Hello,

We build 1U servers for data halls and need a sliding rail kit: a pair of rails on which the server is pulled right out into the aisle, dropped in or lifted out from above, and pushed home. Please design the left rail; the right one mirrors it. We need about 200,000 left rails a year.

The racks are 19-inch, to EIA-310, with 9.5 mm square or 7.1 mm round holes in flanges up to 2.4 mm thick, and 650 to 850 mm between the posts' outer faces. We have one unit of height, and 850 mm behind the front posts' outer faces for the closed slide, cable-arm fittings included. One person fits a rail without tools, so keep it under 1.8 kg.

The server weighs 22 kg. Each side has four 4 mm pins at mid-height, with 7 by 0.9 mm heads. At home, in square holes, the first is 37.4 mm behind the post's outer face, the others 176, 350 and 540 mm behind that. We need 620 mm of travel. The chassis width is open: leave us all you can.

Pulled out, the server must lock, resist a 100 N shove toward the rack, and go home after one finger release a side, at 15 N or less. It must not leave the rails by accident. From 0.3 m/s it must stop softly. Expect a few pulls a year for ten years, in clean, dry air.

Our slam latch pulls with 50 N on a 1 mm lip, 12 mm above mid-height, that reaches 12.9 mm ahead of the post. An M5 shipping screw enters 4.5 mm at most, 12 mm below mid-height. The cable arm loads each of its ends with 25 N: one clips into a 3 mm keyhole with a 5.6 mm opening and travels with the server; the other is a foot for a 5.5 mm channel and stays in the rack.

The maker is a sheet-metal works. It cannot bend inside corners much sharper than the sheet is thick, and has no welding line.

Regards

# The design

**What the server does to a rail**

A 22 kg server puts 108 N on each rail. Options and cables get added, so I rate the pair at 25 kg: 123 N a rail. I measure lengths rearward from the rail's front face, which stands 6.2 mm ahead of the post's outer face in square holes. The four pins centre on 310 mm. With 702 mm of travel the load hangs 392 mm ahead of the rail, and that lever sizes nearly everything.

**Two moving members or one**

One moving member would be simpler. The arm's fittings take about 70 of the 850 mm, so its members could be some 760 mm long. Drawn 620 mm, they keep 140 mm in mesh, and the centres of two groups of 12 balls lie about 74 mm apart. The front group then takes 108 × 439/74 = 640 N, or 53 N a ball. Any play is also magnified over that short base.

With a middle member between them, the inner member runs 402 mm and the middle one 300 mm. The outer ball groups stay 275 mm apart, and even at 123 N the front group takes 329 N, or 27 N a ball. I choose three members. The balls are bought, 2.5 mm, 88 in four rows. They crowd at the ends of their cages, where they carry the moment. Each cage travels half as far as its member.

The middle member bends most where it leaves the outer balls: 123 N × 436 mm = 54 N·m. Its section modulus is about 350 mm³, so it sees 153 MPa. Soft DC01 strip leaves little there, so the members are S355, 1 mm thick, with a factor of 2.3 to yield. The last pin stays inside the middle member when the slide is out, so that flange has a notch for it, where the moment is under half the peak.

**Width for the chassis**

The members nest, and their webs and corners set the depth of the stack. The works cannot coin sharp corners along a profile, so I take 0.8 mm inside radii and accept the deeper stack. The inner members end up 426 mm apart.

**Holding on to the rack**

Screws and cage nuts need tools. Instead, a bracket sits outside each post, with two pegs 31.75 mm apart. Each peg has a 9.2 mm step for square holes and a 6.8 mm tip for round ones. Between the pegs a sprung hook passes through the middle hole and snaps behind the flange. It has one barb for each kind of hole; the first stands 3.2 mm behind the bracket, so that it clears a 2.4 mm flange. An acetal tab swings it free.

For depth, a channel on the rear bracket slides inside the fixed channel. A clamp would need a tool or a strong thumb, and none is needed: the posts stop the rail from shortening and the hooks from lengthening. At 850 mm, with round holes, the channels still overlap by 143 mm. Both are S355, 1.5 mm thick.

**Dropping in, locking and stopping**

The inner member has four J-slots, open at the top, with feet that point rearward. A pivoted catch springs up ahead of the second pin's head once that is in its foot. Someone must push the catch down and draw the server forward before it lifts out.

A release for each stage would mean two fingers a side, so the stages free each other. A lever on the inner member drops its notch over a tab on the middle member. Lifting its button frees the inner member, whose tail then pushes aside a latch that holds the middle member. The button ends up 45 mm ahead of the middle member, clear for a finger.

At 0.3 m/s, 22 kg carries 1 J, or 0.5 J a rail. A rubber pad that gives 1 mm would answer with a mean of 500 N. I let the whole slide run on 12 mm instead, on three studs in slots of the fixed channel, against a long coil spring. With 1.4 mm wire, a 7 mm mean diameter and 34 coils it has 3.35 N/mm. Fitted 11 mm stretched, it goes from about 37 to 77 N and takes 0.68 J.

**Making 200,000 a year**

Three members and two channels add up to 3 m a rail, or 600 km a year, which is work for roll forming. It asks for one section all along and holes clear of the bends; the J-slots' mouths and the last pin's notch are the exceptions. Tabs are slit free in the flat coil and bent later. Brackets, cover, levers and cages come from progressive dies. Hooks and lock lever are 16MnCr5 and the latch and catch DC01, all case hardened against wear. Pegs, studs and rivets are cold headed from soft C10C so that their tails can be upset, flush where a member or the shipping screw passes. Steel parts are zinc plated, apart from the balls and the stainless wire springs. The guides at the ends of the middle member, the tabs and the button are moulded in acetal.

**Assembly**

1. Stake the pegs flush in the brackets; fit the cover, then the hooks with their springs and pins.
2. Rivet the front bracket to the fixed channel and the rear one to the adjusting channel.
3. Lay the outer member on the fixed channel, stake its studs and hook on the return spring.
4. Slide in the adjusting channel and raise its stop tongue.
5. Rivet the latch to the middle member, and the lever, catch and arm bracket to the inner one. Feed in the loaded outer cage and the middle member, then rivet the outer cable-arm bracket behind them.
6. Feed in the inner cage and inner member from the front, snap in the front guide, and bend the lock tab and the inner member's lip, which make the slide captive.

**Check against the brief**

- One unit of height: met, 43.6 of 44.45 mm.
- Posts 650 to 850 mm apart: met, 620 to 880 mm with square holes and about 13 mm less with round ones.
- Closed slide within 850 mm: met, 763 mm behind the post's outer face.
- Mass under 1.8 kg: met, 1.6 kg.
- Fitting without tools: met, two pegs and a snap-in hook at each end, which its tab frees by hand.
- Travel of 620 mm: met, 702 mm.
- 22 kg right out: met in the middle member. The inner member's upper flange is open at every slot and relies on the chassis to tie it there; to be tested. For people leaning on the server, IEC 62368-1 adds half its weight and 330 N: 349 N a rail, and 349 × 436/350 = 435 MPa in the middle member, more than S355 bears: missed. That member needs strip that yields at 500 MPa, which must first be shown to take the 0.8 mm bends without cracks; the other parts must be worked out for the same load.
- Lock and 100 N shove: both stages lock. At 50 N a rail the stop tab bends at about 20 MPa; the whole chain is to be tested.
- Release at 15 N: I estimate 5 N at the button and up to 11 N at the catch; to be tested.
- Not leaving the rails by accident: the catch blocks the second pin in its foot until a finger pushes it down; to be tested with jolts.
- Soft stop: right out, 0.68 J of spring for 0.5 J; to be tested with a server. Missed at home, where no spring softens the stop. An oil damper with 12 mm of stroke must catch the inner member there: 0.5 J then takes 42 N on average, with no stiff spring pushing against the slam latch. Its place and its mount have still to be worked out.
- Ten years of use: the raceways are not hardened; to be tested.
- Slam latch: about 70 MPa at the lip's bend; the hold of the cover's staked lugs is to be tested.
- Shipping screw: met, with 0.6 mm to spare. The lower peg's tail is upset flush, 5.1 mm behind the insert's rim. A tail 1 mm proud would overlap the edge of the screw's path by 0.2 mm and stop a square-ended screw 0.4 mm short.
- Cable arm: met, about 160 MPa in the worse bracket at 25 N; that is the outer one, of S355, which yields at 355 MPa.
- Chassis width: 426 mm between the rails. A chassis that uses more of the 450 mm opening will not fit. This is the price of the rolled corners.
- No welding: met, the joints are staked, pressed, snapped or moulded.
- Inside corners: missed at the latch's leg and the catch's grip, 0.75 mm in 1.5 mm sheet. Both need about 1.2 mm, as in the brackets, and the room for it has to be worked out.

Other weak spots are my own trade-offs. A single rail, right out, is slender sideways: I estimate that it takes a set at about 40 N, so it must not be leaned on before the server ties the pair. Nothing holds an empty slide closed. The raceways are greased but not sealed, which suits clean air only. With flanges thinner than 2.4 mm the hooks leave more than 0.8 mm of play fore and aft.

The harder strip, the damper and the rounder bends of latch and catch are not yet in the model that follows. Release waits for all three, and for tests of the strip's bends, of a pair under the load above, of the damper at a slow push and of the flush pegs' hold.

design.py (build123d, millimetres) builds the pieces and their assembly, and ends with product, the parts list, where each made piece names the folder of its shop programs. Its other words: bodies: what moves as one, the first standing still; joins: how the copies of a body hold; joints: a tree, each at 0 in the pose drawn; after: joints that move first; stops: copies that meet at the end of a range; couples: gears, screws, belts and cables; followers: pushed along until they touch; springs: their two ends; order: each copy with the way it comes from, and how far; show: about six seconds of the product at work; stands: false if it is held, hung or bolted down; mounted: what a wall, door or bench holds; part_of: the larger machine; carries: the load of its use; yearly: how many are made in a year; spec: the ratings, loads, sizes and flows of such a product; tools: tool points with their payload. Part 1 of 2:

FILE: design.py
"""Left rail of a 1U drop-in sliding server rail kit, closed and lying on its rack side. In the rack -x is up and -y the cold aisle."""

from math import acos, asin, atan2, copysign, cos, degrees, hypot, pi, radians, sin, tan

from build123d import *


# Rack: EIA-310, 19 inch
HALF_U = 21.8
PEG_X, PEG_Z = 31.75 / 2, 4.9  # outer holes of one unit; the post's inner edge lies 7.55 above them, 8.35 at most
PEG_STEP, PEG_SEAT, PEG_TIP, PEG_LONG = 9.2, 6, 6.8, 14  # the step sits in square holes of 9.5, the tip in round ones of 7.1
FRONT_POST, POST_SPAN = 6.2, 630
REAR_END = 2 * FRONT_POST + POST_SPAN
SHORTER, LONGER = 10, 270  # square-hole posts 620 to 880 apart, and room to enter the pegs

# Brackets and channels
PLATE, PLATE_R = 1.5, 1.2
CORNER = PLATE + PLATE_R
FACE = FRONT_POST - PLATE
WEB_Z, SIDE_TOP = 13.3, 19.5  # underside of the brackets' webs, top of their sides
FRONT_HALF, REAR_HALF, TONGUE_HALF = 19.05, 21, 17.5
FRONT_WEB_END, FRONT_SIDE_END, TONGUE_END, REAR_WEB_END = 24, 32.5, 64, 71.4
PADS, PAD = [(-14, 15.5), (14, 15.5)], (2, 10, 0.2)  # embosses as (width, length, height); these rise away from the post, level with the fixed channel
TONGUE_RIB_AT, TONGUE_RIB = (0, 48), (4, 24, -1.5)
LUG_Z, LUG_W = 6.5, 3  # staked lugs hold the cover
FIXED_Z, FIXED_DEEP, FIXED_Y = 13.5, 11, (33, REAR_END - REAR_WEB_END - SHORTER)
ADJUST_Y, RIB_HALF, RIB_DEEP, PLAY = (185, 612), 4.8, 2, 0.2
FRONT_RIVETS = [(x, y) for x in (-9, 9) for y in (40, 57)]
REAR_RIVETS = [(x, y) for x in (-12.5, 12.5) for y in (38, 62)]  # from the rear end
STUDS, STUD_D, STUD_HEAD, FLOAT = [(0, y) for y in (85, 235, 540)], 5, 8, 12
SLIDE_POST, CHANNEL_POST, POST_D, POST_HEAD = (0, 105), (0, 170), 4, 5.4
RETURN_D, RETURN_WIRE, RETURN_Z = 8.4, 1.4, 9
RETURN_Y = (SLIDE_POST[1] - (POST_D + RETURN_WIRE) / 2, CHANNEL_POST[1] + (POST_D + RETURN_WIRE) / 2)
RETURN_LONG = RETURN_Y[1] - RETURN_Y[0]
SHANK, HOLE, LAND = 3, 3.1, 0.5  # all rivets are upset flush in countersinks that leave this land

# Latch cover and rack hooks
COVER_HALF, COVER_Z, COVER_LIP = 20.1, (1.2, 16.6), 4.6
INSERT_AT, INSERT_D, INSERT_RIM, INSERT_THREAD = (12, 7.5), 7.6, 8.6, 5  # M5 for a shipping screw that enters 4.5
STRIKE_X, STRIKE_Z, STRIKE_OUT = -13.4, (3.4, 9.6), 6.7
PIN_D, PIN_TIGHT, HOOK_T, EYE = 3, 0.03, 1.2, 3
FRONT_PIVOT, REAR_PIVOT = (FACE - PIN_D / 2, 12.9), (2.3, 11.6)  # the end face backs the front pin on both sides of the hook
ARM_Z, NECK_Z, SLOT_Z = (6.3, 9.3), (5.3, 8.1), 4.7
SQUARE_BARB, ROUND_BARB = (9.4, 11), (15.9, 9.8)  # one for each kind of hole, in flanges to 2.4 thick
COIL_WIRE, COIL_R, COIL_PITCH, COIL_X, COIL_LEG, COIL_END = 0.8, 2.05, 0.85, 1.5, 3, (-0.6, -4.6)
COIL_TILT = {FRONT_PIVOT: 0, REAR_PIVOT: 20}  # the rear pin stands off its face, so its spring is turned to reach well over the ledge
TAB_W = 6.6

# Slide; z from the line of the balls
BALL_Z, BALL_D = 20.75, 2.5  # balls are picked by grade to take up the play
T, R, RACE = 1, 0.8, 1.27
WRAP, LIP = 35, 50  # a raceway wraps its balls so far toward a shoulder, and toward a free edge: 0.55 and 0.45 deep
BEND = R + T / 2
REACH = RACE + T / 2 + BEND
SIN, COS = sin(radians(WRAP)), cos(radians(WRAP))
OUTER_X = 16.1
INNER_X = OUTER_X - 2 * REACH * COS
OUTER_Z, MIDDLE_Z, INNER_Z = -5.15, -2.85, 3.2  # middle planes of the webs; rolled radii need a deeper stack than coined ones, so a pair stands 426 apart
OUTER_Y, MIDDLE_Y, INNER_Y = (22.5, 708), (25, 688), (22.8, 708)
MIDDLE_TRAVEL, INNER_TRAVEL = 300, 402
J_SLOTS, J_WIDE, J_FOOT, J_MOUTH, PIN_HEAD = (39, 215, 389, 579), 4.2, 4.6, 10, 7  # for the server's shoulder pins, 4 with heads of 7 x 0.9
INNER_HOLES, INNER_SLOT, INNER_DIMPLE = [(0, 95, 3.8), (3.5, 539.5, 3.2), (0, 695.5, 3.8)], (3.5, 608.5), (-2.7, 331)
OUTER_STOPS, INNER_STOP = (31, 40.7, 522), 675  # dimples in the raceways, which end the balls' run
LOCK_TAB, SLIT = (6.7, 44, 10), 1  # x, y, width; the coil is slit round every tab
CAGE_T, CAGE_TOP, CAGE_END, POCKET, POCKET_LIP, STAKED_OVER = 0.3, 1.8, 3, 2.6, (1.1, 2.85, 0.8), 4
OUTER_BALLS, INNER_BALLS, BALL_PITCH = (12, 330), (10, 224), 4.5  # balls at each end of a row, length of the cage
OUTER_CAGE_Y = OUTER_STOPS[1] + MIDDLE_TRAVEL / 2
INNER_CAGE_Y = LOCK_TAB[1] + LOCK_TAB[2] / 2 + INNER_TRAVEL / 2
GUIDE_HEAD, GUIDE_REACH, GUIDE_BARB = 3, 10.5, 8
LEAD_IN = (2, 0.6)  # length and rise of the ramps on what passes the front guide

# Locks
LEVER_T, LEVER_R, PIVOT_D, PIVOT_LONG, BOSS = 1.5, 0.75, 4, 1.7, 4.2
FLANGE = [(-90, LEVER_R), 1.55]  # the latch's leg and the catch's grip
LEVER_AT, LEVER_POST, LEVER_SWING = (0, 483.5), (0, 474), 2.6
LEVER_Z = INNER_Z - T / 2 - 0.1 - LEVER_T
JOGGLE_Y, JOGGLE, LEVER_TAIL = -64, 1.1, 40  # from the lever's pivot
BUTTON_Y, BUTTON_LONG, BUTTON_Z, BUTTON_PARTING = -114, 18, (-2.25, 1.45), 0.2  # 45 ahead of the middle member when the rail is out
LATCH_AT, LATCH_SWING = (2.5, 625), 5
LATCH_Z = MIDDLE_Z + T / 2 + 0.1
LEG_X, LEG_Y, LEG_PLAY = 1.5, (20, 26.5), 0.5  # from the latch's pivot
STOP_ROOT, STOP_RISE, STOP_WIDE, STOP_RAMP = -8, 1.15, 12, (2.4, 6)  # the stepped tabs that end the middle member's travel
STOP_Y = LATCH_AT[1] + LEG_Y[1] + 0.6 + STOP_WIDE / 2 - MIDDLE_TRAVEL
STOP_TIP = LATCH_AT[0] + LEG_X - LEVER_T / 2 - LEG_PLAY
LEVER_WIRE, LATCH_WIRE, SPRING_ARM = (1.6, 15, 15.5), (1.5, 18, 8), 7  # wire, leg, flare; the latch's and the catch's springs press so far from the pivot
CATCH_AT, CATCH_SWING, CATCH_PEG, PEG_RISE, CATCH_GRIP = (0, 196), 16, (-1.9, 9, 3.6), 0.9, (6, 15)
ARM_RIVETS, TAIL_RIVETS = [(-5, 703), (5, 703)], [(-9, 699.5), (9, 699.5)]

LOW = (Align.CENTER, Align.CENTER, Align.MIN)


def folded(start, heading, t, run):
    """Section of sheet along its middle plane: flats as lengths, bends as (angle, inside radius)."""
    with BuildSketch() as section:
        with BuildLine():
            ends = []
            for side in (1, -1):
                way = Vector(1, 0).rotate(Axis.Z, heading)
                at = first = Vector(start) + way.rotate(Axis.Z, 90 * side) * t / 2
                for step in run:
                    edge = JernArc(at, way, step[1] + t * (side * step[0] < 0), step[0]) if isinstance(step, tuple) else Line(at, at + way * step)
                    at, way = edge @ 1, edge % 1
                ends.append((first, at))
            for pair in zip(*ends):
                Line(*pair)
        make_face()
    return section.sketch


def channel(z, t, run, ends):
    """A symmetric section from its right half, between two places along y."""
    with BuildPart() as part:
        with BuildSketch(Plane.XZ.offset(-ends[1])):
            add(folded((0, z), 0, t, run))
            mirror(about=Plane.YZ)
        extrude(amount=ends[1] - ends[0])
    return part.part


def block(xs, ys, zs):
    return Solid.make_box(xs[1] - xs[0], ys[1] - ys[0], zs[1] - zs[0], Plane((xs[0], ys[0], zs[0])))


def joggle(step, t, angle, radius):
    """The run of two bends that sets a sheet off to the left by step."""
    slope = (abs(step) - (2 * radius + t) * (1 - cos(radians(angle)))) / sin(radians(angle))
    return [(copysign(angle, step), radius), slope, (-copysign(angle, step), radius)]


def unfolded(run):
    return [sum(radians(abs(step[0])) * (step[1] + T / 2) if isinstance(step, tuple) else step for step in run)]


def countersink(points, z, t=T, down=False, land=LAND):
    """Rivet holes in the sheet whose middle plane is z."""
    with Locations(*[Location((x, y, z + (-t if down else t) / 2), (180 * down, 0, 0)) for x, y in points]):
        CounterSinkHole(HOLE / 2, HOLE / 2 + t - land, t + 0.01, 90)


def web_tab(root, y, wide, z, run, bent):
    """A tab that points from root toward the middle of a web. It is slit free in the coil, and bent later."""
    side, flat = copysign(1, root), unfolded(run)
    add(block(sorted((root, root - side * (flat[0] + SLIT))), (y - wide / 2 - SLIT, y + wide / 2 + SLIT), (z - T / 2, z + T / 2)), mode=Mode.SUBTRACT)
    extrude(Plane.XZ.offset(-y) * folded((root, z), 90 + 90 * side, T, run if bent else flat), wide / 2, both=True)


def upright_tab(x, y, wide, top, bent):
    side = copysign(1, x)
    web_tab(x + side * BEND, y, wide, MIDDLE_Z, [(-90 * side, R), top - MIDDLE_Z - BEND], bent)


def stop_tab(y, z, rise, tip, bent):
    step = joggle(rise, T, 45, R)
    web_tab(STOP_ROOT, y, STOP_WIDE, z, [*step, tip - STOP_ROOT - (2 * BEND + step[1]) * sin(radians(45))], bent)


def emboss(points, z, wide, long, high):
    """Ribs in a bracket's plate whose underside is z."""
    with BuildSketch() as tops:
        with Locations(*points):
            RectangleRounded(wide, long, 0.9)
    for face, mode in ((z + PLATE * (high > 0), Mode.ADD), (z + PLATE * (high < 0), Mode.SUBTRACT)):
        extrude(Pos(0, 0, face + high) * tops.sketch, -high, taper=-45, mode=mode)


def half_shear(part, punch, push):
    slug = part & punch
    add(punch, mode=Mode.SUBTRACT)
    add(slug.translate(push))


def dimple(part, x, y, toward):
    """Pushes the raceways of both ball rows at x into the balls' way: outward, or inward if toward is -1."""
    for side in (-1, 1):
        half_shear(part.part, Solid.make_cylinder(0.9, 2.6, Plane((side * x, y, 0), z_dir=(-side * toward, 0, 0))), (0.6 * side * toward, 0, 0))


def turned(profile):
    with BuildPart() as part:
        with BuildSketch(Plane.XZ):
            Polygon(*profile, align=None)
        revolve()
    return part.part


# ---- Channels and brackets

def make_fixed_channel():
    with BuildPart() as part:
        add(channel(FIXED_Z + PLATE / 2, PLATE, [HALF_U - CORNER, (-90, PLATE_R), FIXED_DEEP - 2 * CORNER, (-90, PLATE_R), 2.5], FIXED_Y))
        with BuildSketch(Plane.XY.offset(FIXED_Z)):
            with Locations(*[(x, y - FLOAT / 2) for x, y in STUDS]):
                SlotOverall(FLOAT + STUD_D, STUD_D + 0.3, rotation=90)
            with Locations((0, SLIDE_POST[1] - FLOAT / 2)):
                SlotCenterToCenter(FLOAT, POST_D + 1, rotation=90)
        extrude(amount=PLATE, mode=Mode.SUBTRACT)
        with BuildSketch(Plane.YZ):
            with Locations((FIXED_Y[0] + 10, FIXED_Z + PLATE - FIXED_DEEP / 2)):
                RectangleRounded(8, 2.2, 0.5)
        extrude(amount=HALF_U, both=True, mode=Mode.SUBTRACT)
        countersink([*FRONT_RIVETS, CHANNEL_POST], FIXED_Z + PLATE / 2, PLATE)
    return part.part


def make_adjusting_channel(bent=True):
    """Its tongue, slit free in the coil and raised after fitting, stops against the head of the last guide stud."""
    rib = joggle(RIB_DEEP, PLATE, 30, PLATE_R)
    flat = HALF_U - PLATE - PLAY - CORNER - RIB_HALF - (PLATE_R + PLATE / 2) - rib[1] * cos(radians(30))
    side = FIXED_DEEP - 2 * (PLATE + PLAY + CORNER)
    tip, top = STUDS[-1][1] - STUD_HEAD / 2 - LONGER, WEB_Z - RIB_DEEP
    half, root, rise = 1.75, tip - 8, (RIB_DEEP - 0.1) * bent
    with BuildPart() as part:
        add(channel(top - PLATE / 2, PLATE, [RIB_HALF, *rib, flat, (-90, PLATE_R), side, (-90, PLATE_R), 2], ADJUST_Y))
        with Locations(*[(x, REAR_END - y, WEB_Z) for x, y in REAR_RIVETS]):
            Hole(HOLE / 2, PLATE + 0.5)
        add(block((-half - PLATE, half + PLATE), (root, tip + PLATE), (top - PLATE, top)), mode=Mode.SUBTRACT)
        with BuildSketch(Plane.YZ):
            Polygon((root, top - PLATE), (tip, top - PLATE + rise), (tip, top + rise), (root, top), align=None)
        extrude(amount=half, both=True)
    return part.part


def bracket(half, web_end, sides, pivot):
    """End face with its peg holes and hook slot, web, and the bends of both sides."""
    tilt = radians(COIL_TILT[pivot])
    ledge = pivot[1] + (FACE - pivot[0]) * tan(tilt) - (COIL_R + COIL_WIRE / 2) / cos(tilt)
    with BuildPart() as part:
        with BuildSketch(Plane.YZ):
            add(folded((FACE + PLATE / 2, 0), 90, PLATE, [WEB_Z - PLATE_R, (-90, PLATE_R), web_end - FACE - CORNER]))
        extrude(amount=half, both=True)
        add(channel(WEB_Z + PLATE / 2, PLATE, [HALF_U - CORNER, (90, PLATE_R)], (sides, web_end)))
        with Locations(*[Location((x, FACE, PEG_Z), (90, 0, 0)) for x in (-PEG_X, PEG_X)]):  # the pegs' tails are flush, clear of the shipping screw
            CounterSinkHole(HOLE / 2, HOLE / 2 + T - LAND, PLATE + 0.01, 90)
        add(block((-0.8, 0.8), (0, 8.5), (SLOT_Z, SIDE_TOP)), mode=Mode.SUBTRACT)
        add(block((0, 4.8), (0, 8.5), (ledge, SIDE_TOP)), mode=Mode.SUBTRACT)  # the spring's leg bears on this ledge
    return part.part


def bracket_sides(outline):
    with BuildPart() as part:
        with BuildSketch(Plane.YZ.offset(HALF_U - PLATE), Plane.YZ.offset(-HALF_U)) as side:
            Polygon(*outline, align=None)
            fillet(side.vertices().filter_by(lambda v: abs(v.Y - WEB_Z - CORNER) > 0.01), 1.5)
        extrude(amount=PLATE)
    return part.part


def front_bracket_blank(lug=2.25):
    start, foot = FACE + CORNER + 0.4, WEB_Z + CORNER
    with BuildPart() as part:
        add(bracket(FRONT_HALF, FRONT_WEB_END, start, FRONT_PIVOT))
        add(bracket_sides([(start, foot), (FRONT_WEB_END + 2, foot), (FRONT_WEB_END + 5, 12), (FRONT_SIDE_END, 12), (FRONT_SIDE_END, SIDE_TOP), (start, SIDE_TOP)]))
        with BuildSketch(Plane.YZ):  # the tongue steps down under the fixed channel
            add(folded((FRONT_WEB_END, WEB_Z + PLATE / 2), 0, PLATE, [3, *joggle(FIXED_Z - WEB_Z - PLATE, PLATE, 20, PLATE_R), TONGUE_END - FRONT_WEB_END - 7.25]))
        extrude(amount=TONGUE_HALF, both=True)
        with Locations(*[(x, y, FIXED_Z) for x, y in FRONT_RIVETS]):
            Hole(HOLE / 2, 2 * PLATE)
        emboss(PADS, WEB_Z, *PAD)
        emboss([TONGUE_RIB_AT], FIXED_Z - PLATE, *TONGUE_RIB)
        with BuildSketch(Plane.XY.offset(WEB_Z - CORNER)):  # sight window beside the upper peg
            Polygon((-10, 0), (-5, 0), (-5, 10), (-8, 13.5), (-10, 13.5), align=None)
        extrude(amount=2 * CORNER, mode=Mode.SUBTRACT)
        for side in (-1, 1):
            add(block(sorted((side * FRONT_HALF, side * (FRONT_HALF + lug))), (FACE, FRONT_POST), (LUG_Z - LUG_W / 2, LUG_Z + LUG_W / 2)))
    return part.part


def dovetail():
    with BuildSketch() as slot:
        Polygon((FACE, LUG_Z - LUG_W / 2 - 0.5), (FRONT_POST, LUG_Z - LUG_W / 2), (FRONT_POST, LUG_Z + LUG_W / 2), (FACE, LUG_Z + LUG_W / 2 + 0.5), align=None)
    return slot.sketch


def make_front_bracket():
    """Its two lugs are staked: they swell into the cover's dovetail slots and spread over its sides."""
    with BuildPart() as part:
        add(front_bracket_blank(COVER_HALF - FRONT_HALF))
        with BuildSketch(Plane.YZ.offset(FRONT_HALF), Plane.YZ.offset(-COVER_HALF)):
            add(dovetail())
        extrude(amount=COVER_HALF - FRONT_HALF)
        with Locations(*[(side * (COVER_HALF + 0.25), FRONT_POST - 1, LUG_Z) for side in (-1, 1)]):
            Box(0.5, 2, LUG_W + 1.6)
    return part.part


def make_rear_bracket():
    start, foot, (y, z) = FACE + CORNER + 2, WEB_Z + CORNER, REAR_PIVOT
    with BuildPart() as part:
        add(bracket(REAR_HALF - CORNER, REAR_WEB_END, start, REAR_PIVOT))
        add(bracket_sides([(start, foot), (REAR_WEB_END, foot), (REAR_WEB_END, SIDE_TOP), (start, SIDE_TOP)]))
        with BuildSketch(Plane.XY.offset(1)):  # ears for the hook's pin
            add(folded((REAR_HALF - CORNER, FACE + PLATE / 2), 0, PLATE, [(-90, PLATE_R)]))
            mirror(about=Plane.YZ)
        extrude(amount=z - EYE - 1)
        with BuildSketch(Plane.YZ.offset(REAR_HALF - PLATE), Plane.YZ.offset(-REAR_HALF)) as ear:
            root = FACE - PLATE_R
            Polygon((root, 1), (root, z - EYE + 0.5), (FACE, z - 1.3), (FACE, z + EYE), (y - EYE - 0.3, z + EYE), (y - EYE - 0.3, 6), (root - 2, 1), align=None)
            fillet(ear.vertices().filter_by(lambda v: abs(v.X - root) > 0.01), 1.5)
            with Locations(REAR_PIVOT):
                Circle(PIN_D / 2, mode=Mode.SUBTRACT)
        extrude(amount=PLATE)
        countersink(REAR_RIVETS, WEB_Z + PLATE / 2, PLATE)
    return part.part


def make_latch_cover():
    (low, top), turn = COVER_Z, R + T
    tip = STRIKE_X + BEND * pi / 2 + STRIKE_OUT - R
    with BuildPart() as part:
        with BuildSketch(Plane.XY.offset(low)):
            add(folded((0, T / 2), 0, T, [COVER_HALF - turn, (90, R), FRONT_POST - turn]))
            mirror(about=Plane.YZ)
        extrude(amount=top - low)
        add(block((turn - COVER_HALF, COVER_HALF - turn), (0, T), (top - turn - 0.6, top)), mode=Mode.SUBTRACT)
        with BuildSketch(Plane.YZ):
            add(folded((T / 2, top - turn - 0.6), 90, T, [0.6, (-90, R), COVER_LIP - turn]))
        extrude(amount=COVER_HALF - turn - 1.2, both=True)
        with BuildSketch(Plane.XY.offset(top - T)):  # bridge behind the hook's eye
            with Locations((0.5, COVER_LIP + 0.5)):
                RectangleRounded(12.5, 3.6, 0.8)
        extrude(amount=T)
        add(block((-3.65, 4.8), (0, 5.4), (low + T, top)), mode=Mode.SUBTRACT)
        for x in (-7.6, 8.6):
            add(block((x - 0.8, x + 0.8), (0, turn + 0.6), (top - turn - 0.6, top)), mode=Mode.SUBTRACT)
        with BuildSketch(Plane.XZ):
            with Locations(INSERT_AT):
                Circle(INSERT_D / 2)
            Polygon((STRIKE_X, STRIKE_Z[0] - T), (STRIKE_X + 2.7, STRIKE_Z[0] - T), (tip + T, STRIKE_Z[1] - 1.3), (tip + T, STRIKE_Z[1] + T), (STRIKE_X, STRIKE_Z[1] + T), align=None)
        extrude(amount=-T, mode=Mode.SUBTRACT)
        with BuildSketch(Plane.XY.offset(STRIKE_Z[0])):  # strike for the server's own latch
            add(folded((STRIKE_X, T / 2), 0, T, [(-90, R)]))
        extrude(amount=STRIKE_Z[1] - STRIKE_Z[0])
        with BuildSketch(Plane.YZ.offset(STRIKE_X + R)):
            Polygon((-R, STRIKE_Z[0]), (-R, STRIKE_Z[1]), (-STRIKE_OUT, STRIKE_Z[1]), (-STRIKE_OUT, STRIKE_Z[1] - 0.8), (-R - 0.3, STRIKE_Z[0]), align=None)
            with Locations((-3, STRIKE_Z[1] - 1.85)):
                Circle(0.65, mode=Mode.SUBTRACT)
        extrude(amount=T)
        with BuildSketch(Plane.YZ):
            add(dovetail())
            with Locations(FRONT_PIVOT):
                Circle(PIN_D / 2)
        extrude(amount=COVER_HALF, both=True, mode=Mode.SUBTRACT)
    return part.part


# ---- Rack hooks, each about its pin

def hook_swing(pivot):
    """The hook opens until its arm meets the end of the slot."""
    down, back = pivot[1] - SLOT_Z, FRONT_POST - pivot[0]
    return degrees(acos((pivot[1] - ARM_Z[0]) / hypot(down, back)) - atan2(back, down))

def make_hook(pivot):
    y, z = pivot
    tail, throat, tip = z - 9.3, y + EYE, FRONT_POST + PEG_LONG
    (y1, z1), (y2, z2) = SQUARE_BARB, ROUND_BARB
    belly = [(FACE, ARM_Z[0]), (y1, ARM_Z[0]), (y1 + 2, NECK_Z[0]), (y2, NECK_Z[0]), (tip, ARM_Z[0])]
    barbs = [(tip, ARM_Z[0] + 1), (y2 + 0.9, z2), (y2, z2), (y2, NECK_Z[1]), (y1 + 3, NECK_Z[1]), (y1 + 0.7, z1), (y1, z1), (y1, ARM_Z[1])]
    with BuildPart() as part:
        with BuildSketch(Plane.YZ) as side:
            with Locations((-y, -z)):
                Polygon((y - EYE, z), (y - EYE, tail), (FACE, tail), *belly, *barbs, (throat, ARM_Z[1]), (throat, z), align=None)
            fillet(side.vertices().filter_by(lambda v: abs(v.Y) > 0.01), 0.3)
            Circle(EYE)
            Circle(PIN_D / 2 + 0.1, mode=Mode.SUBTRACT)
            with Locations(Vector(COIL_END[0] - 0.3, COIL_END[1]).rotate(Axis.Z, COIL_TILT[pivot]), (COIL_END[0] - 0.3, -7.4)):  # for the spring's end, and to key the tab
                Circle(0.7, mode=Mode.SUBTRACT)
        extrude(amount=HOOK_T / 2, both=True)
    return part.part

def make_release_tab():
    """Its end reaches over the cover's rim and stands off it, so that a fingertip gets behind."""
    with BuildPart() as part:
        with BuildSketch(Plane.YZ) as side:
            with BuildLine():
                ThreePointArc((-3.9, -1.2), (-5.3, -6), (-6, -11.5))
                Polyline((-6, -11.5), (-4.8, -11.5), (-4.2, -10.1), (1.2, -10.1), (1.2, -6.4), (-1.9, -6), (-1.9, -2.3), (-2.7, -1.2), (-3.9, -1.2))
            make_face()
            fillet(side.vertices(), 0.4)
        extrude(amount=TAB_W / 2, both=True, taper=1)
        add(make_hook(FRONT_PIVOT), mode=Mode.SUBTRACT)
    return part.part


COIL_FROM = degrees(atan2(COIL_END[1], COIL_END[0]) + acos(COIL_R / hypot(*COIL_END)))
COIL_TURNS = 3 - (COIL_FROM + 90) / 360
COIL_REACH, COIL_KNEE, COIL_TIP = (hypot(*COIL_END) ** 2 - COIL_R**2) ** 0.5, 1, 1.8


def coil_path():
    with BuildLine() as path:
        coil = Helix(COIL_PITCH, COIL_PITCH * COIL_TURNS, COIL_R, mode=Mode.PRIVATE)
        coil = Pos(COIL_X, 0, 0) * Plane.YZ.location * Rot(0, 0, COIL_FROM) * coil.edge()
        add(coil)
        Line(coil @ 1, coil @ 1 + (0, COIL_LEG, 0))
        back, across = Vector(0, 0, -1).rotate(Axis.X, COIL_FROM), Vector(-1, 0, 0)
        leg = Line(coil @ 0, coil @ 0 + back * (COIL_REACH - COIL_KNEE))
        knee = TangentArc(leg @ 1, leg @ 1 + (back + across) * COIL_KNEE, tangent=back)
        Line(knee @ 1, knee @ 1 + across * COIL_TIP)
    return path.wire()


def wire(path, d):
    with BuildPart() as part:
        with BuildSketch(Plane(path @ 0, z_dir=path % 0)):
            Circle(d / 2)
        sweep(path=path)
    return part.part


def make_hook_spring():
    return wire(coil_path(), COIL_WIRE)


def make_hook_pin():
    with BuildPart() as part:
        Cylinder((PIN_D + PIN_TIGHT) / 2, 2 * REAR_HALF)
        chamfer(part.edges().filter_by(GeomType.CIRCLE), 0.3)
    return part.part


# ---- Members of the slide

MIDDLE_SLOPE = (-MIDDLE_Z - (RACE + T / 2) * SIN - BEND * (1 - SIN)) / COS
MIDDLE_WEB = INNER_X + (RACE - R) * COS - MIDDLE_SLOPE * SIN
INNER_SLOPE = (INNER_Z - REACH * SIN - BEND) / COS
INNER_WEB = INNER_X - REACH * COS + INNER_SLOPE * SIN
RACEWAY, LAST_RACEWAY = (2 * WRAP, RACE), (WRAP + LIP, RACE)


def make_outer_member(bent=True):
    """Its stepped tab meets the middle member's from the front; the latch's leg rides round it and drops in before it."""
    (deep, long), rear = STOP_RAMP, STOP_Y + STOP_WIDE / 2
    with BuildPart() as part:
        add(channel(OUTER_Z, T, [OUTER_X + REACH * COS - 2 * BEND, (90, R), -OUTER_Z - BEND - REACH * SIN, (-WRAP, R), RACEWAY, (-WRAP, R), 1.2], OUTER_Y))
        stop_tab(STOP_Y, OUTER_Z, STOP_RISE, STOP_TIP, bent)
        with BuildSketch(Plane.XY.offset(OUTER_Z - T)):
            tip = STOP_TIP + 0.35 * (not bent)  # the step shortens the tab
            Polygon((tip - deep, rear), (tip, rear - long), (tip, rear), align=None)
        extrude(amount=2 * T + STOP_RISE, mode=Mode.SUBTRACT)
        countersink([*STUDS, SLIDE_POST], OUTER_Z)
        countersink(TAIL_RIVETS, OUTER_Z, down=True)
        for y in OUTER_STOPS * bent:
            dimple(part, OUTER_X, y, -1)
    return part.part


def make_middle_member(bent=True):
    """The lock's tab is bent up once the inner member is in."""
    notch, (x, y) = J_SLOTS[-1] - INNER_TRAVEL, LATCH_AT
    web = (MIDDLE_Z - T, MIDDLE_Z + T)
    with BuildPart() as part:
        add(channel(MIDDLE_Z, T, [MIDDLE_WEB, (90 - WRAP, R), MIDDLE_SLOPE, RACEWAY, (-180 - 2 * WRAP, R), LAST_RACEWAY], MIDDLE_Y))
        with BuildSketch(Plane.XZ.offset(-notch)):  # a notch passes the server's last pin; it spares the inner raceway, and no ball stands at it
            with Locations((-(INNER_X + OUTER_X) / 2, REACH * SIN)):
                Polygon((0, 0), (2, -0.7), (2, 2.5), (-3, 2.5), (-3, -4), (0, -4), align=None)
        extrude(amount=PIN_HEAD, both=True, mode=Mode.SUBTRACT)
        add(block((x - 3, x + LEG_X + LEVER_T), (y + LEG_Y[0] - 0.6, y + LEG_Y[1] + 0.8), web), mode=Mode.SUBTRACT)
        for end in (MIDDLE_Y[0] + GUIDE_BARB, MIDDLE_Y[1] - GUIDE_BARB - 3):
            add(block((-1.7, 1.7), (end, end + 3), web), mode=Mode.SUBTRACT)
        upright_tab(*LOCK_TAB, INNER_Z - T / 2 - 0.2, bent)
        upright_tab(x + SPRING_SEAT - T / 2, y - SPRING_ARM, 3, -0.2, bent)
        stop_tab(STOP_Y + STOP_WIDE + MIDDLE_TRAVEL, MIDDLE_Z, -STOP_RISE, STOP_TIP - STOP_RAMP[0], bent)
        countersink([LATCH_AT, LATCH_POST], MIDDLE_Z, down=True)
    return part.part


def make_inner_member(bent=True):
    """Its front lip, bent down last, pushes the middle member home by the front guide."""
    under, lip = INNER_Z - T / 2, [(90, R), INNER_Z - BEND - MIDDLE_Z]
    with BuildPart() as part:
        add(channel(INNER_Z, T, [INNER_WEB, (-90 - WRAP, R), INNER_SLOPE, LAST_RACEWAY], INNER_Y))
        with BuildSketch(Plane.YZ):
            add(folded((INNER_Y[0], INNER_Z), 180, T, lip if bent else unfolded(lip)))
        extrude(amount=8, both=True)
        with BuildSketch() as j_slot:
            neck, mouth, throat = J_WIDE / 2, J_MOUTH / 2, -6 if bent else -4.7  # coining spreads the mouth's edges
            Polygon((-INNER_WEB, -mouth), (-7.2, -mouth), (throat, -neck), (neck, -neck), (neck, J_FOOT), (-neck, J_FOOT), (-neck, neck), (throat, neck), (-7.2, mouth), (-INNER_WEB, mouth), align=None)
            fillet(j_slot.vertices().sort_by_distance((neck, -neck))[0], 3)
            fillet(j_slot.vertices().filter_by(lambda v: -7.5 < v.X < -2 and abs(v.Y - J_FOOT) > 0.01), 0.6)
            with Locations((0, J_FOOT)):
                Circle(neck)
        with BuildSketch(Plane.XY.offset(under)):
            with Locations(*[(0, y) for y in J_SLOTS]):
                add(j_slot.sketch)
            with Locations((0, 26)):  # finger hole
                Circle(7.2)
                Rectangle(16, 8, align=(Align.CENTER, Align.MAX), mode=Mode.SUBTRACT)
            for x, y, d in INNER_HOLES:
                with Locations((x, y)):
                    Circle(d / 2)
            with Locations(INNER_SLOT):
                RectangleRounded(6.5, 2, 0.5)
            with Locations((-3.8, CATCH_AT[1] - 10)):  # windows before and behind the catch's rivet; the rear one ends its swing
                RectangleRounded(5.8, 7, 0.8)
            with Locations((-1.5, CATCH_AT[1] + 9.5)):
                RectangleRounded(8, 8, 0.8)
            with Locations((-4.3, CATCH_AT[1] - 6.5)):
                SlotOverall(5, 2.2, rotation=90, mode=Mode.SUBTRACT)
            with Locations((-5.5, CATCH_AT[1] + CATCH_PEG[1])):
                RectangleRounded(3.6, 4, 0.8, mode=Mode.SUBTRACT)
        extrude(amount=T, mode=Mode.SUBTRACT)
        shoulder = folded((-INNER_WEB, INNER_Z), 180, T + 0.2, [(90 + WRAP, R - 0.1)])
        for y in J_SLOTS:
            extrude(Plane.XZ.offset(-y) * shoulder, J_MOUTH / 2, both=True, mode=Mode.SUBTRACT)
        with Locations(*[(x, y, INNER_Z + T / 2) for x, y in ARM_RIVETS]):
            Hole(HOLE / 2, T + 0.5)
        countersink([CATCH_AT, CATCH_POST, LEVER_AT, LEVER_POST], INNER_Z)
        if bent:
            with BuildSketch(*[Plane.XZ.offset(-y) for y in J_SLOTS]):  # coined ramps draw the pins' heads behind the web
                Polygon((-8, under), (-3.3, under), (-5.8, under + 0.65), (-8, under + 0.65), align=None)
            extrude(amount=PIN_HEAD / 2 + 0.3, both=True, mode=Mode.SUBTRACT)
            half_shear(part.part, Solid.make_cylinder(2, 2 * T, Plane((*INNER_DIMPLE, INNER_Z - T))), (0, 0, -0.4))
            dimple(part, INNER_X, INNER_STOP, 1)
    return part.part


def pockets(count, long):
    """The balls crowd at both ends, where they carry the moment."""
    front = [CAGE_END + k * BALL_PITCH for k in range(count)]
    return front + [long - y for y in reversed(front)]


def cage(x, z, balls, staked):
    """Its web lies at z and its sides stand between the raceways. Lips staked from both rims of a pocket shut its ball in."""
    places, (count, long) = pockets(*balls), balls
    with BuildPart() as part:
        add(channel(z, CAGE_T, [x - 1.5 * CAGE_T, (90, CAGE_T), CAGE_TOP - z - 1.5 * CAGE_T], (0, long)))
        add(block((-x - 1, x + 1), (places[count - 1] + CAGE_END, places[count] - CAGE_END), (0.8, CAGE_TOP)), mode=Mode.SUBTRACT)  # room for the server's pin
        with Locations(*[(side * x, y, 0) for side in (-1, 1) for y in places]):
            Cylinder(POCKET / 2, 1, rotation=(0, 90, 0), mode=Mode.SUBTRACT)
            if staked:
                Box(1, STAKED_OVER, POCKET_LIP[2], mode=Mode.SUBTRACT)
                add(Solid.make_box(*POCKET_LIP, Plane(Vector(POCKET_LIP) / -2)) - Solid.make_sphere(POCKET / 2 - 0.01))
    return part.part


def make_inner_cage(staked=True):
    return cage(INNER_X, MIDDLE_Z + T / 2 + CAGE_T, INNER_BALLS, staked)


def make_outer_cage(staked=True):
    """Its web is forked to pass the stops and the latch's leg."""
    half = -STOP_ROOT + 1
    with BuildPart() as part:
        add(cage(OUTER_X, MIDDLE_Z - T / 2 - 0.2 - CAGE_T / 2, OUTER_BALLS, staked))
        add(block((-half, half), (STOP_Y - STOP_WIDE - OUTER_CAGE_Y, OUTER_BALLS[1]), (OUTER_Z, 0)), mode=Mode.SUBTRACT)
    return part.part


def make_ball():
    with BuildPart() as part:
        Sphere(BALL_D / 2)
    return part.part


def make_guide():
    """Plugs an end of the middle member: two tongues lie in its inner raceways, 0.4 clear of the inner member, and a snap arm on its web."""
    low, web, arm = MIDDLE_Z - T / 2, MIDDLE_Z + T / 2, 0.8
    tongue_x, tongue_r = INNER_X + 0.2, RACE - 0.25
    with BuildPart() as part:
        with BuildSketch(Plane.XZ) as head:
            edge, top = OUTER_X + 0.2, INNER_Z + 0.2
            Polygon((0, low), (edge, low), (edge, top), (INNER_X, top), (INNER_X, web + 0.2), (8.3, web + 0.2), (8.3, web + arm), (0, web + arm), align=None)
            fillet(head.vertices().sort_by_distance((edge, top))[0], 2.5)
            fillet(head.vertices().sort_by_distance((edge, low))[0], 1)
            with Locations((tongue_x, 0)):
                Circle(tongue_r)
            mirror(about=Plane.YZ)
            with Locations((0, low)):
                Rectangle(3, 2 * T, mode=Mode.SUBTRACT)
        extrude(amount=GUIDE_HEAD)
        with BuildSketch(Plane.YZ):  # lead-in over the latch cover
            Polygon((-GUIDE_HEAD, low), (-GUIDE_HEAD / 2, low), (-GUIDE_HEAD, low + 0.5), align=None)
        extrude(amount=edge, both=True, mode=Mode.SUBTRACT)
        with Locations(*[Location((x, 0, 0), (-90, 0, 0)) for x in (-tongue_x, tongue_x)]):
            Cone(tongue_r, 0.65, GUIDE_REACH, align=LOW)
        with BuildSketch(Plane.XZ):
            with Locations((0, web + arm / 2)):
                Rectangle(5, arm)
        extrude(amount=-GUIDE_REACH, taper=0.5)
        with BuildSketch(Plane.YZ):
            Polygon((GUIDE_BARB + 0.1, web + 0.3), (GUIDE_BARB + 0.1, web - 0.5), (GUIDE_BARB + 0.6, web - 0.5), (GUIDE_REACH, web + 0.15), (GUIDE_REACH, web + 0.3), align=None)
        extrude(amount=1.4, both=True)
    return part.part


# ---- Locks

def hairpin_run(d, leg, flare):
    """Half of a wire spring, from the back of its loop: bends as (angle, centre-line radius), then the leg."""
    return [(-120, (PIVOT_D + d) / 2 + 0.15), (30 + flare, 2), leg]


def hairpin(*sizes):
    loop, neck, leg = hairpin_run(*sizes)
    with BuildLine() as path:
        back = JernArc((0, loop[1]), (1, 0), loop[1], loop[0])
        throat = JernArc(back @ 1, back % 1, neck[1], neck[0])
        Line(throat @ 1, throat @ 1 + (throat % 1) * leg)
        mirror(about=Plane.YZ)
    return path.wire()


def make_hairpin(*sizes):
    return wire(hairpin(*sizes), sizes[0])


LEVER_TIP = hairpin(*LEVER_WIRE) @ 1
LEVER_SPREAD = asin(abs(LEVER_TIP.X) / LEVER_TIP.length)
LEVER_LEAN = asin((INNER_WEB + R - LEVER_WIRE[0] / 2) / LEVER_TIP.length) - LEVER_SPREAD  # one leg lies in the inner member's shoulder
LEVER_EDGE = LEVER_TIP.length * sin(LEVER_SPREAD - LEVER_LEAN) + LEVER_WIRE[0] / 2
LATCH_TIP = hairpin(*LATCH_WIRE) @ 1
SPRING_HALF, SPRING_SEAT = abs(LATCH_TIP.X) + LATCH_WIRE[0] / 2, -INNER_WEB - R  # from the pivot of the catch or the latch
SPRING_EDGE = SPRING_SEAT + 2 * SPRING_HALF
CATCH_POST, LATCH_POST = [(x + SPRING_SEAT + SPRING_HALF, y - SPRING_ARM + LATCH_TIP.Y) for x, y in (CATCH_AT, LATCH_AT)]


def make_lock_lever():
    """The front tooth has a ramp and an undercut face; the rear tooth never leaves the tab's path. The arm steps under the third pin's head, and the tail keeps it level."""
    front, rear = [LOCK_TAB[1] + side * (LOCK_TAB[2] / 2 + 0.3) + INNER_TRAVEL - LEVER_AT[1] for side in (-1, 1)]
    clear, tooth, heel, arm = LOCK_TAB[0] - T / 2 - 0.4, LOCK_TAB[0] + T, INNER_WEB + 0.26, 1
    with BuildPart() as part:
        with BuildSketch() as plan:
            Polygon((-2.5, LEVER_TAIL), (-2.5, 9), (-4.5, 4.5), (-4.5, -5.2), (LEVER_EDGE, -5.2), (LEVER_EDGE, -29), (arm - 3, -32), (arm - 3, JOGGLE_Y), (arm + 3, JOGGLE_Y), (arm + 3, JOGGLE_Y + 2), (clear, front - 13), (tooth, front - 3), (tooth, front), (clear, front - 0.45), (clear, rear - 0.33), (heel, rear + 0.33), (heel, rear + 4), (8.3, -15), (8.3, 1), (2.5, 9), (2.5, LEVER_TAIL), align=None)
            fillet(plan.vertices().filter_by(lambda v: v.Y > JOGGLE_Y + 3 and (v.Y > -6 or v.X < clear - 0.1)), 1)
            Circle(PIVOT_D / 2 + 0.1, mode=Mode.SUBTRACT)
        extrude(amount=LEVER_T)
        with BuildSketch(Plane.YZ.offset(arm)):
            add(folded((JOGGLE_Y, LEVER_T / 2), 180, LEVER_T, [*joggle(JOGGLE, LEVER_T, 20, 2.5), JOGGLE_Y - BUTTON_Y + 3]))
        extrude(amount=3, both=True)
        with Locations((arm, BUTTON_Y - 3, 0), (arm, BUTTON_Y + 4, 0)):
            Cylinder(1.25, 4, mode=Mode.SUBTRACT)
    return part.part


def lead_ins(ends, low, half):
    """Ramps at both ends of an underside, which lift it over the front guide either way."""
    long, rise = LEAD_IN
    with BuildSketch(Plane.YZ) as ramps:
        for y, way in zip(ends, (1, -1)):
            Polygon((y + way * long, low), (y, low), (y, low + rise), align=None)
    extrude(ramps.sketch, half, both=True, mode=Mode.SUBTRACT)


def make_button():
    """Moulded round the lever and through its holes; it ends the lever's swing against the inner member's flange."""
    ends, (low, top) = (BUTTON_Y - BUTTON_LONG / 2, BUTTON_Y + BUTTON_LONG / 2), BUTTON_Z
    upper, lower = RACE + T - INNER_X - (ends[0] + 1) * sin(radians(LEVER_SWING)), LOCK_TAB[0] - T / 2 - 0.6
    with BuildPart() as part:
        with BuildSketch(Plane.XY.offset(BUTTON_PARTING), mode=Mode.PRIVATE) as plan:
            with Locations(((upper + lower) / 2, BUTTON_Y)):
                RectangleRounded(lower - upper, BUTTON_LONG, 1)
        for z in BUTTON_Z:
            extrude(plan.sketch, z - BUTTON_PARTING, taper=1)
        with Locations(*[Location((x, BUTTON_Y, low - 0.75), (90, 0, 0)) for x in (-1.5, 1, 3.5)]):
            Cylinder(1.1, BUTTON_LONG, mode=Mode.SUBTRACT)  # finger grip
        lead_ins(ends, low, lower)
        add(make_lock_lever(), mode=Mode.SUBTRACT)
    return part.part


def spring_tail(edge):
    """Outline of the latch and the catch ahead of the pivot: the spring's tip bears on a slanted edge, well short of its end."""
    return [(-BOSS, 2), (-BOSS, -BOSS), (SPRING_EDGE - 0.7, -BOSS), (SPRING_EDGE + 1, -SPRING_ARM - 4), (edge, -SPRING_ARM - 4), (edge, 2)]


def make_middle_latch():
    """Its leg drops in before the outer member's stop; the inner member's flange cams its nose back."""
    nose, root = -8.92 - LATCH_AT[0], LEG_X - LEVER_T / 2 - LEVER_R
    with BuildPart() as part:
        with BuildSketch() as plan:
            Polygon(*spring_tail(5), (root, 16), (root, LEG_Y[1] + 1.5), (nose + 4, LEG_Y[1] + 1.5), (nose, 22), (nose, 19), align=None)
            fillet(plan.vertices().filter_by(lambda v: not 18 < v.Y < 23), 0.8)
            Circle(PIVOT_D / 2 + 0.1, mode=Mode.SUBTRACT)
        extrude(amount=LEVER_T)
        with BuildSketch(Plane.XZ.offset(-LEG_Y[1])):
            add(folded((root, LEVER_T / 2), 0, LEVER_T, FLANGE))
        extrude(amount=LEG_Y[1] - LEG_Y[0])
    return part.part


def make_server_catch(peg=True):
    """The second pin's head pushes its strut down, and the strut springs up before the head as that enters the foot.
    A finger pushes the grip down while the server is drawn forward; the head then holds the catch open for the lift."""
    strut, root, (x, y, d) = J_SLOTS[1] + J_FOOT - PIN_HEAD / 2 - 0.2 - CATCH_AT[1], 1.5, CATCH_PEG
    with BuildPart() as part:
        with BuildSketch() as plan:
            Polygon(*spring_tail(5), (root, 4.4), (root, strut - 0.1), (-1, strut), (-1, 15), (-5.3, 12), (-5.3, 5), align=None)
            fillet(plan.vertices().filter_by(lambda v: v.Y < strut - 1), 0.8)
            Circle(PIVOT_D / 2 + 0.1, mode=Mode.SUBTRACT)
        extrude(amount=LEVER_T)
        with BuildSketch(Plane.XZ.offset(-CATCH_GRIP[1])):
            add(folded((root, LEVER_T / 2), 0, LEVER_T, FLANGE))
        extrude(amount=CATCH_GRIP[1] - CATCH_GRIP[0])
        lead_ins(CATCH_GRIP, -LEVER_R - FLANGE[1], BOSS)
        if peg:
            half_shear(part.part, Solid.make_cylinder(d / 2, LEVER_T, Plane((x, y, 0))), (0, 0, PEG_RISE))
    return part.part


# ---- Cable-arm brackets

def make_inner_arm_bracket():
    half, rise, lean = 11.5, 70, 8
    with BuildPart() as part:
        with BuildSketch(Plane.YZ):
            add(folded((-4.5, PLATE / 2), 0, PLATE, [8.3, (rise, PLATE_R), 2.2, (lean - rise, PLATE_R)]))
        extrude(amount=half, both=True)
        fillet(part.edges().filter_by(Axis.Z).group_by(Axis.Y)[0], 1.5)
        root = part.faces().sort_by(Axis.Y)[-1].center()
        with BuildSketch(Location(root, (lean, 0, 0))) as tongue:
            Rectangle(2 * half, 23.3, align=(Align.CENTER, Align.MIN))
            Rectangle(10, 27.8, align=(Align.CENTER, Align.MIN))
            fillet(tongue.vertices().filter_by(lambda v: v.Y > 1), 1.5)
            with Locations((0, 14.2)):  # keyhole for the arm's clip
                RectangleRounded(3, 16, 0.8, mode=Mode.SUBTRACT)
            with Locations((0, 21.8)):
                RectangleRounded(5.6, 5, 0.8, mode=Mode.SUBTRACT)
        extrude(amount=PLATE / 2, both=True)
        countersink([(x, 0) for x, y in ARM_RIVETS], PLATE / 2, PLATE, land=PLATE - T + LAND)
    return part.part

def make_outer_arm_bracket():
    """Its raised nose is the middle member's home stop, and the toe of its inner wall the inner member's.
    The outer wall runs on inside the outer member, past the rivets, and stiffens the neck."""
    front, toe, rise = -4.5, INNER_Y[1] - TAIL_RIVETS[0][1], 30
    nose = (TAIL_RIVETS[0][1] + front - MIDDLE_Y[1] - GUIDE_HEAD - CORNER * sin(radians(rise))) / cos(radians(rise))
    inside, outside, top = 8, 16.5, 10.5
    with BuildPart() as part:
        with BuildSketch() as plan:
            Polygon((CORNER - outside, front), (outside - CORNER, front), (outside - CORNER, 70), (inside + CORNER, 70), (inside + CORNER, toe - 2), (CORNER - outside, toe - 2), align=None)
            fillet(plan.vertices().filter_by(lambda v: v.Y < 12 and v.X < 12), 1.5)
            with Locations(*[(x, 0) for x, y in TAIL_RIVETS]):
                Circle(HOLE / 2, mode=Mode.SUBTRACT)
        extrude(amount=PLATE)
        with BuildSketch(Plane.YZ):
            add(folded((front, PLATE / 2), 180, PLATE, [(-rise, PLATE_R), nose]))
        extrude(amount=7, both=True)
        for x, heading, ends in ((outside - CORNER, 0, (front, 70)), (inside + CORNER, 180, (toe, 66))):
            with BuildSketch(Plane.XZ.offset(-ends[1])):
                add(folded((x, PLATE / 2), heading, PLATE, [(90 - heading, PLATE_R)]))
            extrude(amount=ends[1] - ends[0])
        with BuildSketch(Plane.YZ.offset(inside)) as wall:
            Polygon((toe, CORNER), (66, CORNER), (62, top), (24, top), (20.5, 6.8), (toe, 6.8), align=None)
            fillet(wall.vertices().group_by(Axis.Y)[-1], 1)
        extrude(amount=PLATE)
        with BuildSketch(Plane.YZ.offset(outside - PLATE)) as wall:
            Polygon((front, CORNER), (70, CORNER), (70, top), (57, top), (57, 6), (50, 6), (50, top), (22, top), (11, 6), (front, 6), align=None)
            fillet(wall.vertices().sort_by_distance((70, top))[0], 5)
            fillet(wall.vertices().filter_by(lambda v: v.X < 58 and v.Y > 5), 1.5)
        extrude(amount=PLATE)
    return part.part


# ---- Headed pieces: z = 0 is the face that the tail is upset in, and the head lies below

def rivet_profile(t, grip, head, shoulder=(SHANK, 0), bore=0):
    """Through a grip, upset flush in a sheet of t; head and shoulder as (diameter, length)."""
    r, cone, neck, under = SHANK / 2, HOLE / 2 + t - LAND, shoulder[0] / 2, -grip - shoulder[1]
    tail = [(0, -0.3), (bore / 2, -0.3), (bore / 2, 0)] if bore else [(0, 0)]
    step = [(r, -grip), (neck, -grip)] if shoulder[1] else []
    return [*tail, (cone, 0), (r, r - cone), *step, (neck, under), (head[0] / 2, under), (head[0] / 2, under - head[1]), (0, under - head[1])]


CHANNEL_RIVET = rivet_profile(PLATE, 2 * PLATE, (5.5, 1))
ARM_RIVET = rivet_profile(T, PLATE + T, (5, 0.9))
SHOULDER_RIVET = rivet_profile(T, T, (7, 0.8), (PIVOT_D, PIVOT_LONG), bore=1.8)

GUIDE_STUD = rivet_profile(T, T, (STUD_HEAD, 1.4), (STUD_D, BALL_Z + OUTER_Z - T / 2 - FIXED_Z + PLAY))
SPRING_POST = rivet_profile(T, T, (POST_HEAD, 1), (POST_D, 8.3))
PEG = [*rivet_profile(T, PLATE, (PEG_STEP, PEG_SEAT))[:-1], (PEG_TIP / 2, -PLATE - PEG_SEAT - 0.7), (PEG_TIP / 2, 0.8 - PLATE - PEG_LONG), (PEG_TIP / 2 - 0.8, -PLATE - PEG_LONG), (0, -PLATE - PEG_LONG)]
INSERT = [(INSERT_THREAD / 2, 0.4), (INSERT_RIM / 2, 0.4), (INSERT_RIM / 2, 0), (INSERT_D / 2, 0), (INSERT_D / 2, -T), (INSERT_RIM / 2, -T), (INSERT_RIM / 2, -2), (INSERT_D / 2, -2), (INSERT_D / 2, -3.6), (INSERT_THREAD / 2, -3.6)]


def make_return_spring():
    eye = (RETURN_D - RETURN_WIRE) / 2
    with BuildPart() as part:
        with Locations((0, 0, RETURN_LONG / 2)):
            Cylinder(RETURN_D / 2, RETURN_LONG - 2 * (POST_D + RETURN_WIRE / 2 + 0.1))
            Hole(eye - RETURN_WIRE / 2)
        with Locations(*[Location((0, 0, z), (90, 0, 0)) for z in (eye, RETURN_LONG - eye)]):
            Torus(eye, RETURN_WIRE / 2)
        Cylinder(RETURN_D, RETURN_LONG, align=LOW, mode=Mode.INTERSECT)
    return part.part


def slide(point, z=0, flip=False):
    return Location((*point, BALL_Z + z), (180 * flip, 0, 0))


ENDS = [Location(), Location((0, REAR_END, 0), (0, 0, 180))]
PIVOTS = [end * Pos(0, *pivot) for end, pivot in zip(ENDS, (FRONT_PIVOT, REAR_PIVOT))]
COILS = [place * Rot(tilt, 0, 0) for place, tilt in zip(PIVOTS, COIL_TILT.values())]
ON_LINE, INNER_TOP, OUTER_TOP = Pos(0, 0, BALL_Z), INNER_Z + T / 2, OUTER_Z + T / 2
LEVER_SPRING = slide(LEVER_POST, INNER_Z - BEND) * Rot(0, 0, -degrees(LEVER_LEAN))
LATCH_SPRING, CATCH_SPRING = [slide(*place) * Rot(0, 0, 180) for place in ((LATCH_POST, LATCH_Z + R), (CATCH_POST, INNER_Z - BEND))]

if __name__ == "__main__":
    tab, hook_spring, hook_pin, guide, ball, latch_spring = make_release_tab(), make_hook_spring(), make_hook_pin(), make_guide(), make_ball(), make_hairpin(*LATCH_WIRE)
    peg, channel_rivet, arm_rivet, shoulder_rivet, stud, post = map(turned, (PEG, CHANNEL_RIVET, ARM_RIVET, SHOULDER_RIVET, GUIDE_STUD, SPRING_POST))
    assembly = Compound(children=[
        ENDS[0] * make_front_bracket(),  # Front bracket-1
        ENDS[0] * make_latch_cover(),  # Latch cover-1
        Location((INSERT_AT[0], 0, INSERT_AT[1]), (90, 0, 0)) * turned(INSERT),  # Threaded insert-1
        ENDS[1] * make_rear_bracket(),  # Rear bracket-1
        *[end * Location((x, FACE, PEG_Z), (90, 0, 0)) * peg for end in ENDS for x in (-PEG_X, PEG_X)],  # Peg
        PIVOTS[0] * make_hook(FRONT_PIVOT),  # Front hook-1
        PIVOTS[1] * make_hook(REAR_PIVOT),  # Rear hook-1
        PIVOTS[0] * tab,  # Front tab-1
        PIVOTS[1] * tab,  # Rear tab-1
        *[coil * hook_spring for coil in COILS],  # Hook spring
        *[pivot * Rot(0, 90, 0) * hook_pin for pivot in PIVOTS],  # Hook pin
        Location() * make_fixed_channel(),  # Fixed channel-1
        Location() * make_adjusting_channel(),  # Adjusting channel-1
        *[Pos(x, y, FIXED_Z + PLATE) * channel_rivet for x, y in FRONT_RIVETS],  # Channel rivet
        *[ENDS[1] * Pos(x, y, WEB_Z + PLATE) * channel_rivet for x, y in REAR_RIVETS],  # Channel rivet
        ON_LINE * make_outer_member(),  # Outer member-1
        *[slide(point, OUTER_TOP) * stud for point in STUDS],  # Guide stud
        slide(SLIDE_POST, OUTER_TOP) * post,  # Spring post-1
        Pos(*CHANNEL_POST, FIXED_Z + T) * post,  # Spring post-2
        Location((0, RETURN_Y[0], RETURN_Z), (-90, 0, 0)) * make_return_spring(),  # Return spring-1
        slide((0, TAIL_RIVETS[0][1]), OUTER_TOP) * make_outer_arm_bracket(),  # Outer arm bracket-1
        *[slide(point, OUTER_TOP - T, True) * arm_rivet for point in TAIL_RIVETS],  # Arm rivet
        slide((0, OUTER_CAGE_Y)) * make_outer_cage(),  # Outer cage-1
        *[slide((x, OUTER_CAGE_Y + y)) * ball for x in (-OUTER_X, OUTER_X) for y in pockets(*OUTER_BALLS)],  # Ball
        ON_LINE * make_middle_member(),  # Middle member-1
        slide((0, MIDDLE_Y[0])) * guide,  # Guide-1
        slide((0, MIDDLE_Y[1])) * Rot(0, 0, 180) * guide,  # Guide-2
        slide(LATCH_AT, LATCH_Z) * make_middle_latch(),  # Middle latch-1
        LATCH_SPRING * latch_spring,  # Latch spring-1
        *[slide(point, MIDDLE_Z - T / 2, True) * shoulder_rivet for point in (LATCH_AT, LATCH_POST)],  # Shoulder rivet
        slide((0, INNER_CAGE_Y)) * make_inner_cage(),  # Inner cage-1
        *[slide((x, INNER_CAGE_Y + y)) * ball for x in (-INNER_X, INNER_X) for y in pockets(*INNER_BALLS)],  # Ball
        ON_LINE * make_inner_member(),  # Inner member-1
        slide(LEVER_AT, LEVER_Z) * make_lock_lever(),  # Lock lever-1
        slide(LEVER_AT, LEVER_Z) * make_button(),  # Button-1
        LEVER_SPRING * make_hairpin(*LEVER_WIRE),  # Lever spring-1
        slide(CATCH_AT, LEVER_Z) * make_server_catch(),  # Server catch-1
        CATCH_SPRING * latch_spring,  # Latch spring-2
        *[slide(point, INNER_TOP) * shoulder_rivet for point in (LEVER_AT, LEVER_POST, CATCH_AT, CATCH_POST)],  # Shoulder rivet
        slide((0, ARM_RIVETS[0][1]), INNER_TOP) * make_inner_arm_bracket(),  # Inner arm bracket-1
        *[slide(point, INNER_TOP + PLATE) * arm_rivet for point in ARM_RIVETS],  # Arm rivet
    ])


def copies(name, *numbers):
    return [f"{name}-{n}" for n in numbers]


def made(material, finish, *names, **words):
    return {name: {"folder": name.lower().replace(" ", "_"), "material": material, "finish": finish, **words} for name in names}


def put(names, way=None, travel=15):
    return {"put": [names] if isinstance(names, str) else names, **({"from": way, "travel": travel} if way else {})}


def load_cage(cage, balls):
    return [put(cage), put(balls[: len(balls) // 2], (-1, 0, 0)), put(balls[len(balls) // 2 :], (1, 0, 0))]


def hook_group(end, n):
    return {"group": f"{end} hook", "steps": [put(f"{end} hook-1"), put(f"{end} tab-1", (0, 2 * n - 3, 0)), put(f"Hook spring-{n}", (3 - 2 * n, 0, 0))]}


def spot(place, *point):
    return list((place * Pos(*point)).position)


def hairpin_ends(place, sizes):
    tip = hairpin(*sizes) @ 1
    return [spot(place, side * abs(tip.X), tip.Y, 0) for side in (-1, 1)]


UP, DOWN, FRONT, BACK = (0, 0, 1), (0, 0, -1), (0, -1, 0), (0, 1, 0)
OUTER_ROWS = copies("Ball", *range(1, 4 * OUTER_BALLS[0] + 1))
INNER_ROWS = copies("Ball", *range(len(OUTER_ROWS) + 1, len(OUTER_ROWS) + 4 * INNER_BALLS[0] + 1))
LEVER_ENDS, LATCH_ENDS, CATCH_ENDS = hairpin_ends(LEVER_SPRING, LEVER_WIRE), hairpin_ends(LATCH_SPRING, LATCH_WIRE), hairpin_ends(CATCH_SPRING, LATCH_WIRE)
ROLLING = {"friction": True, "planet": True}
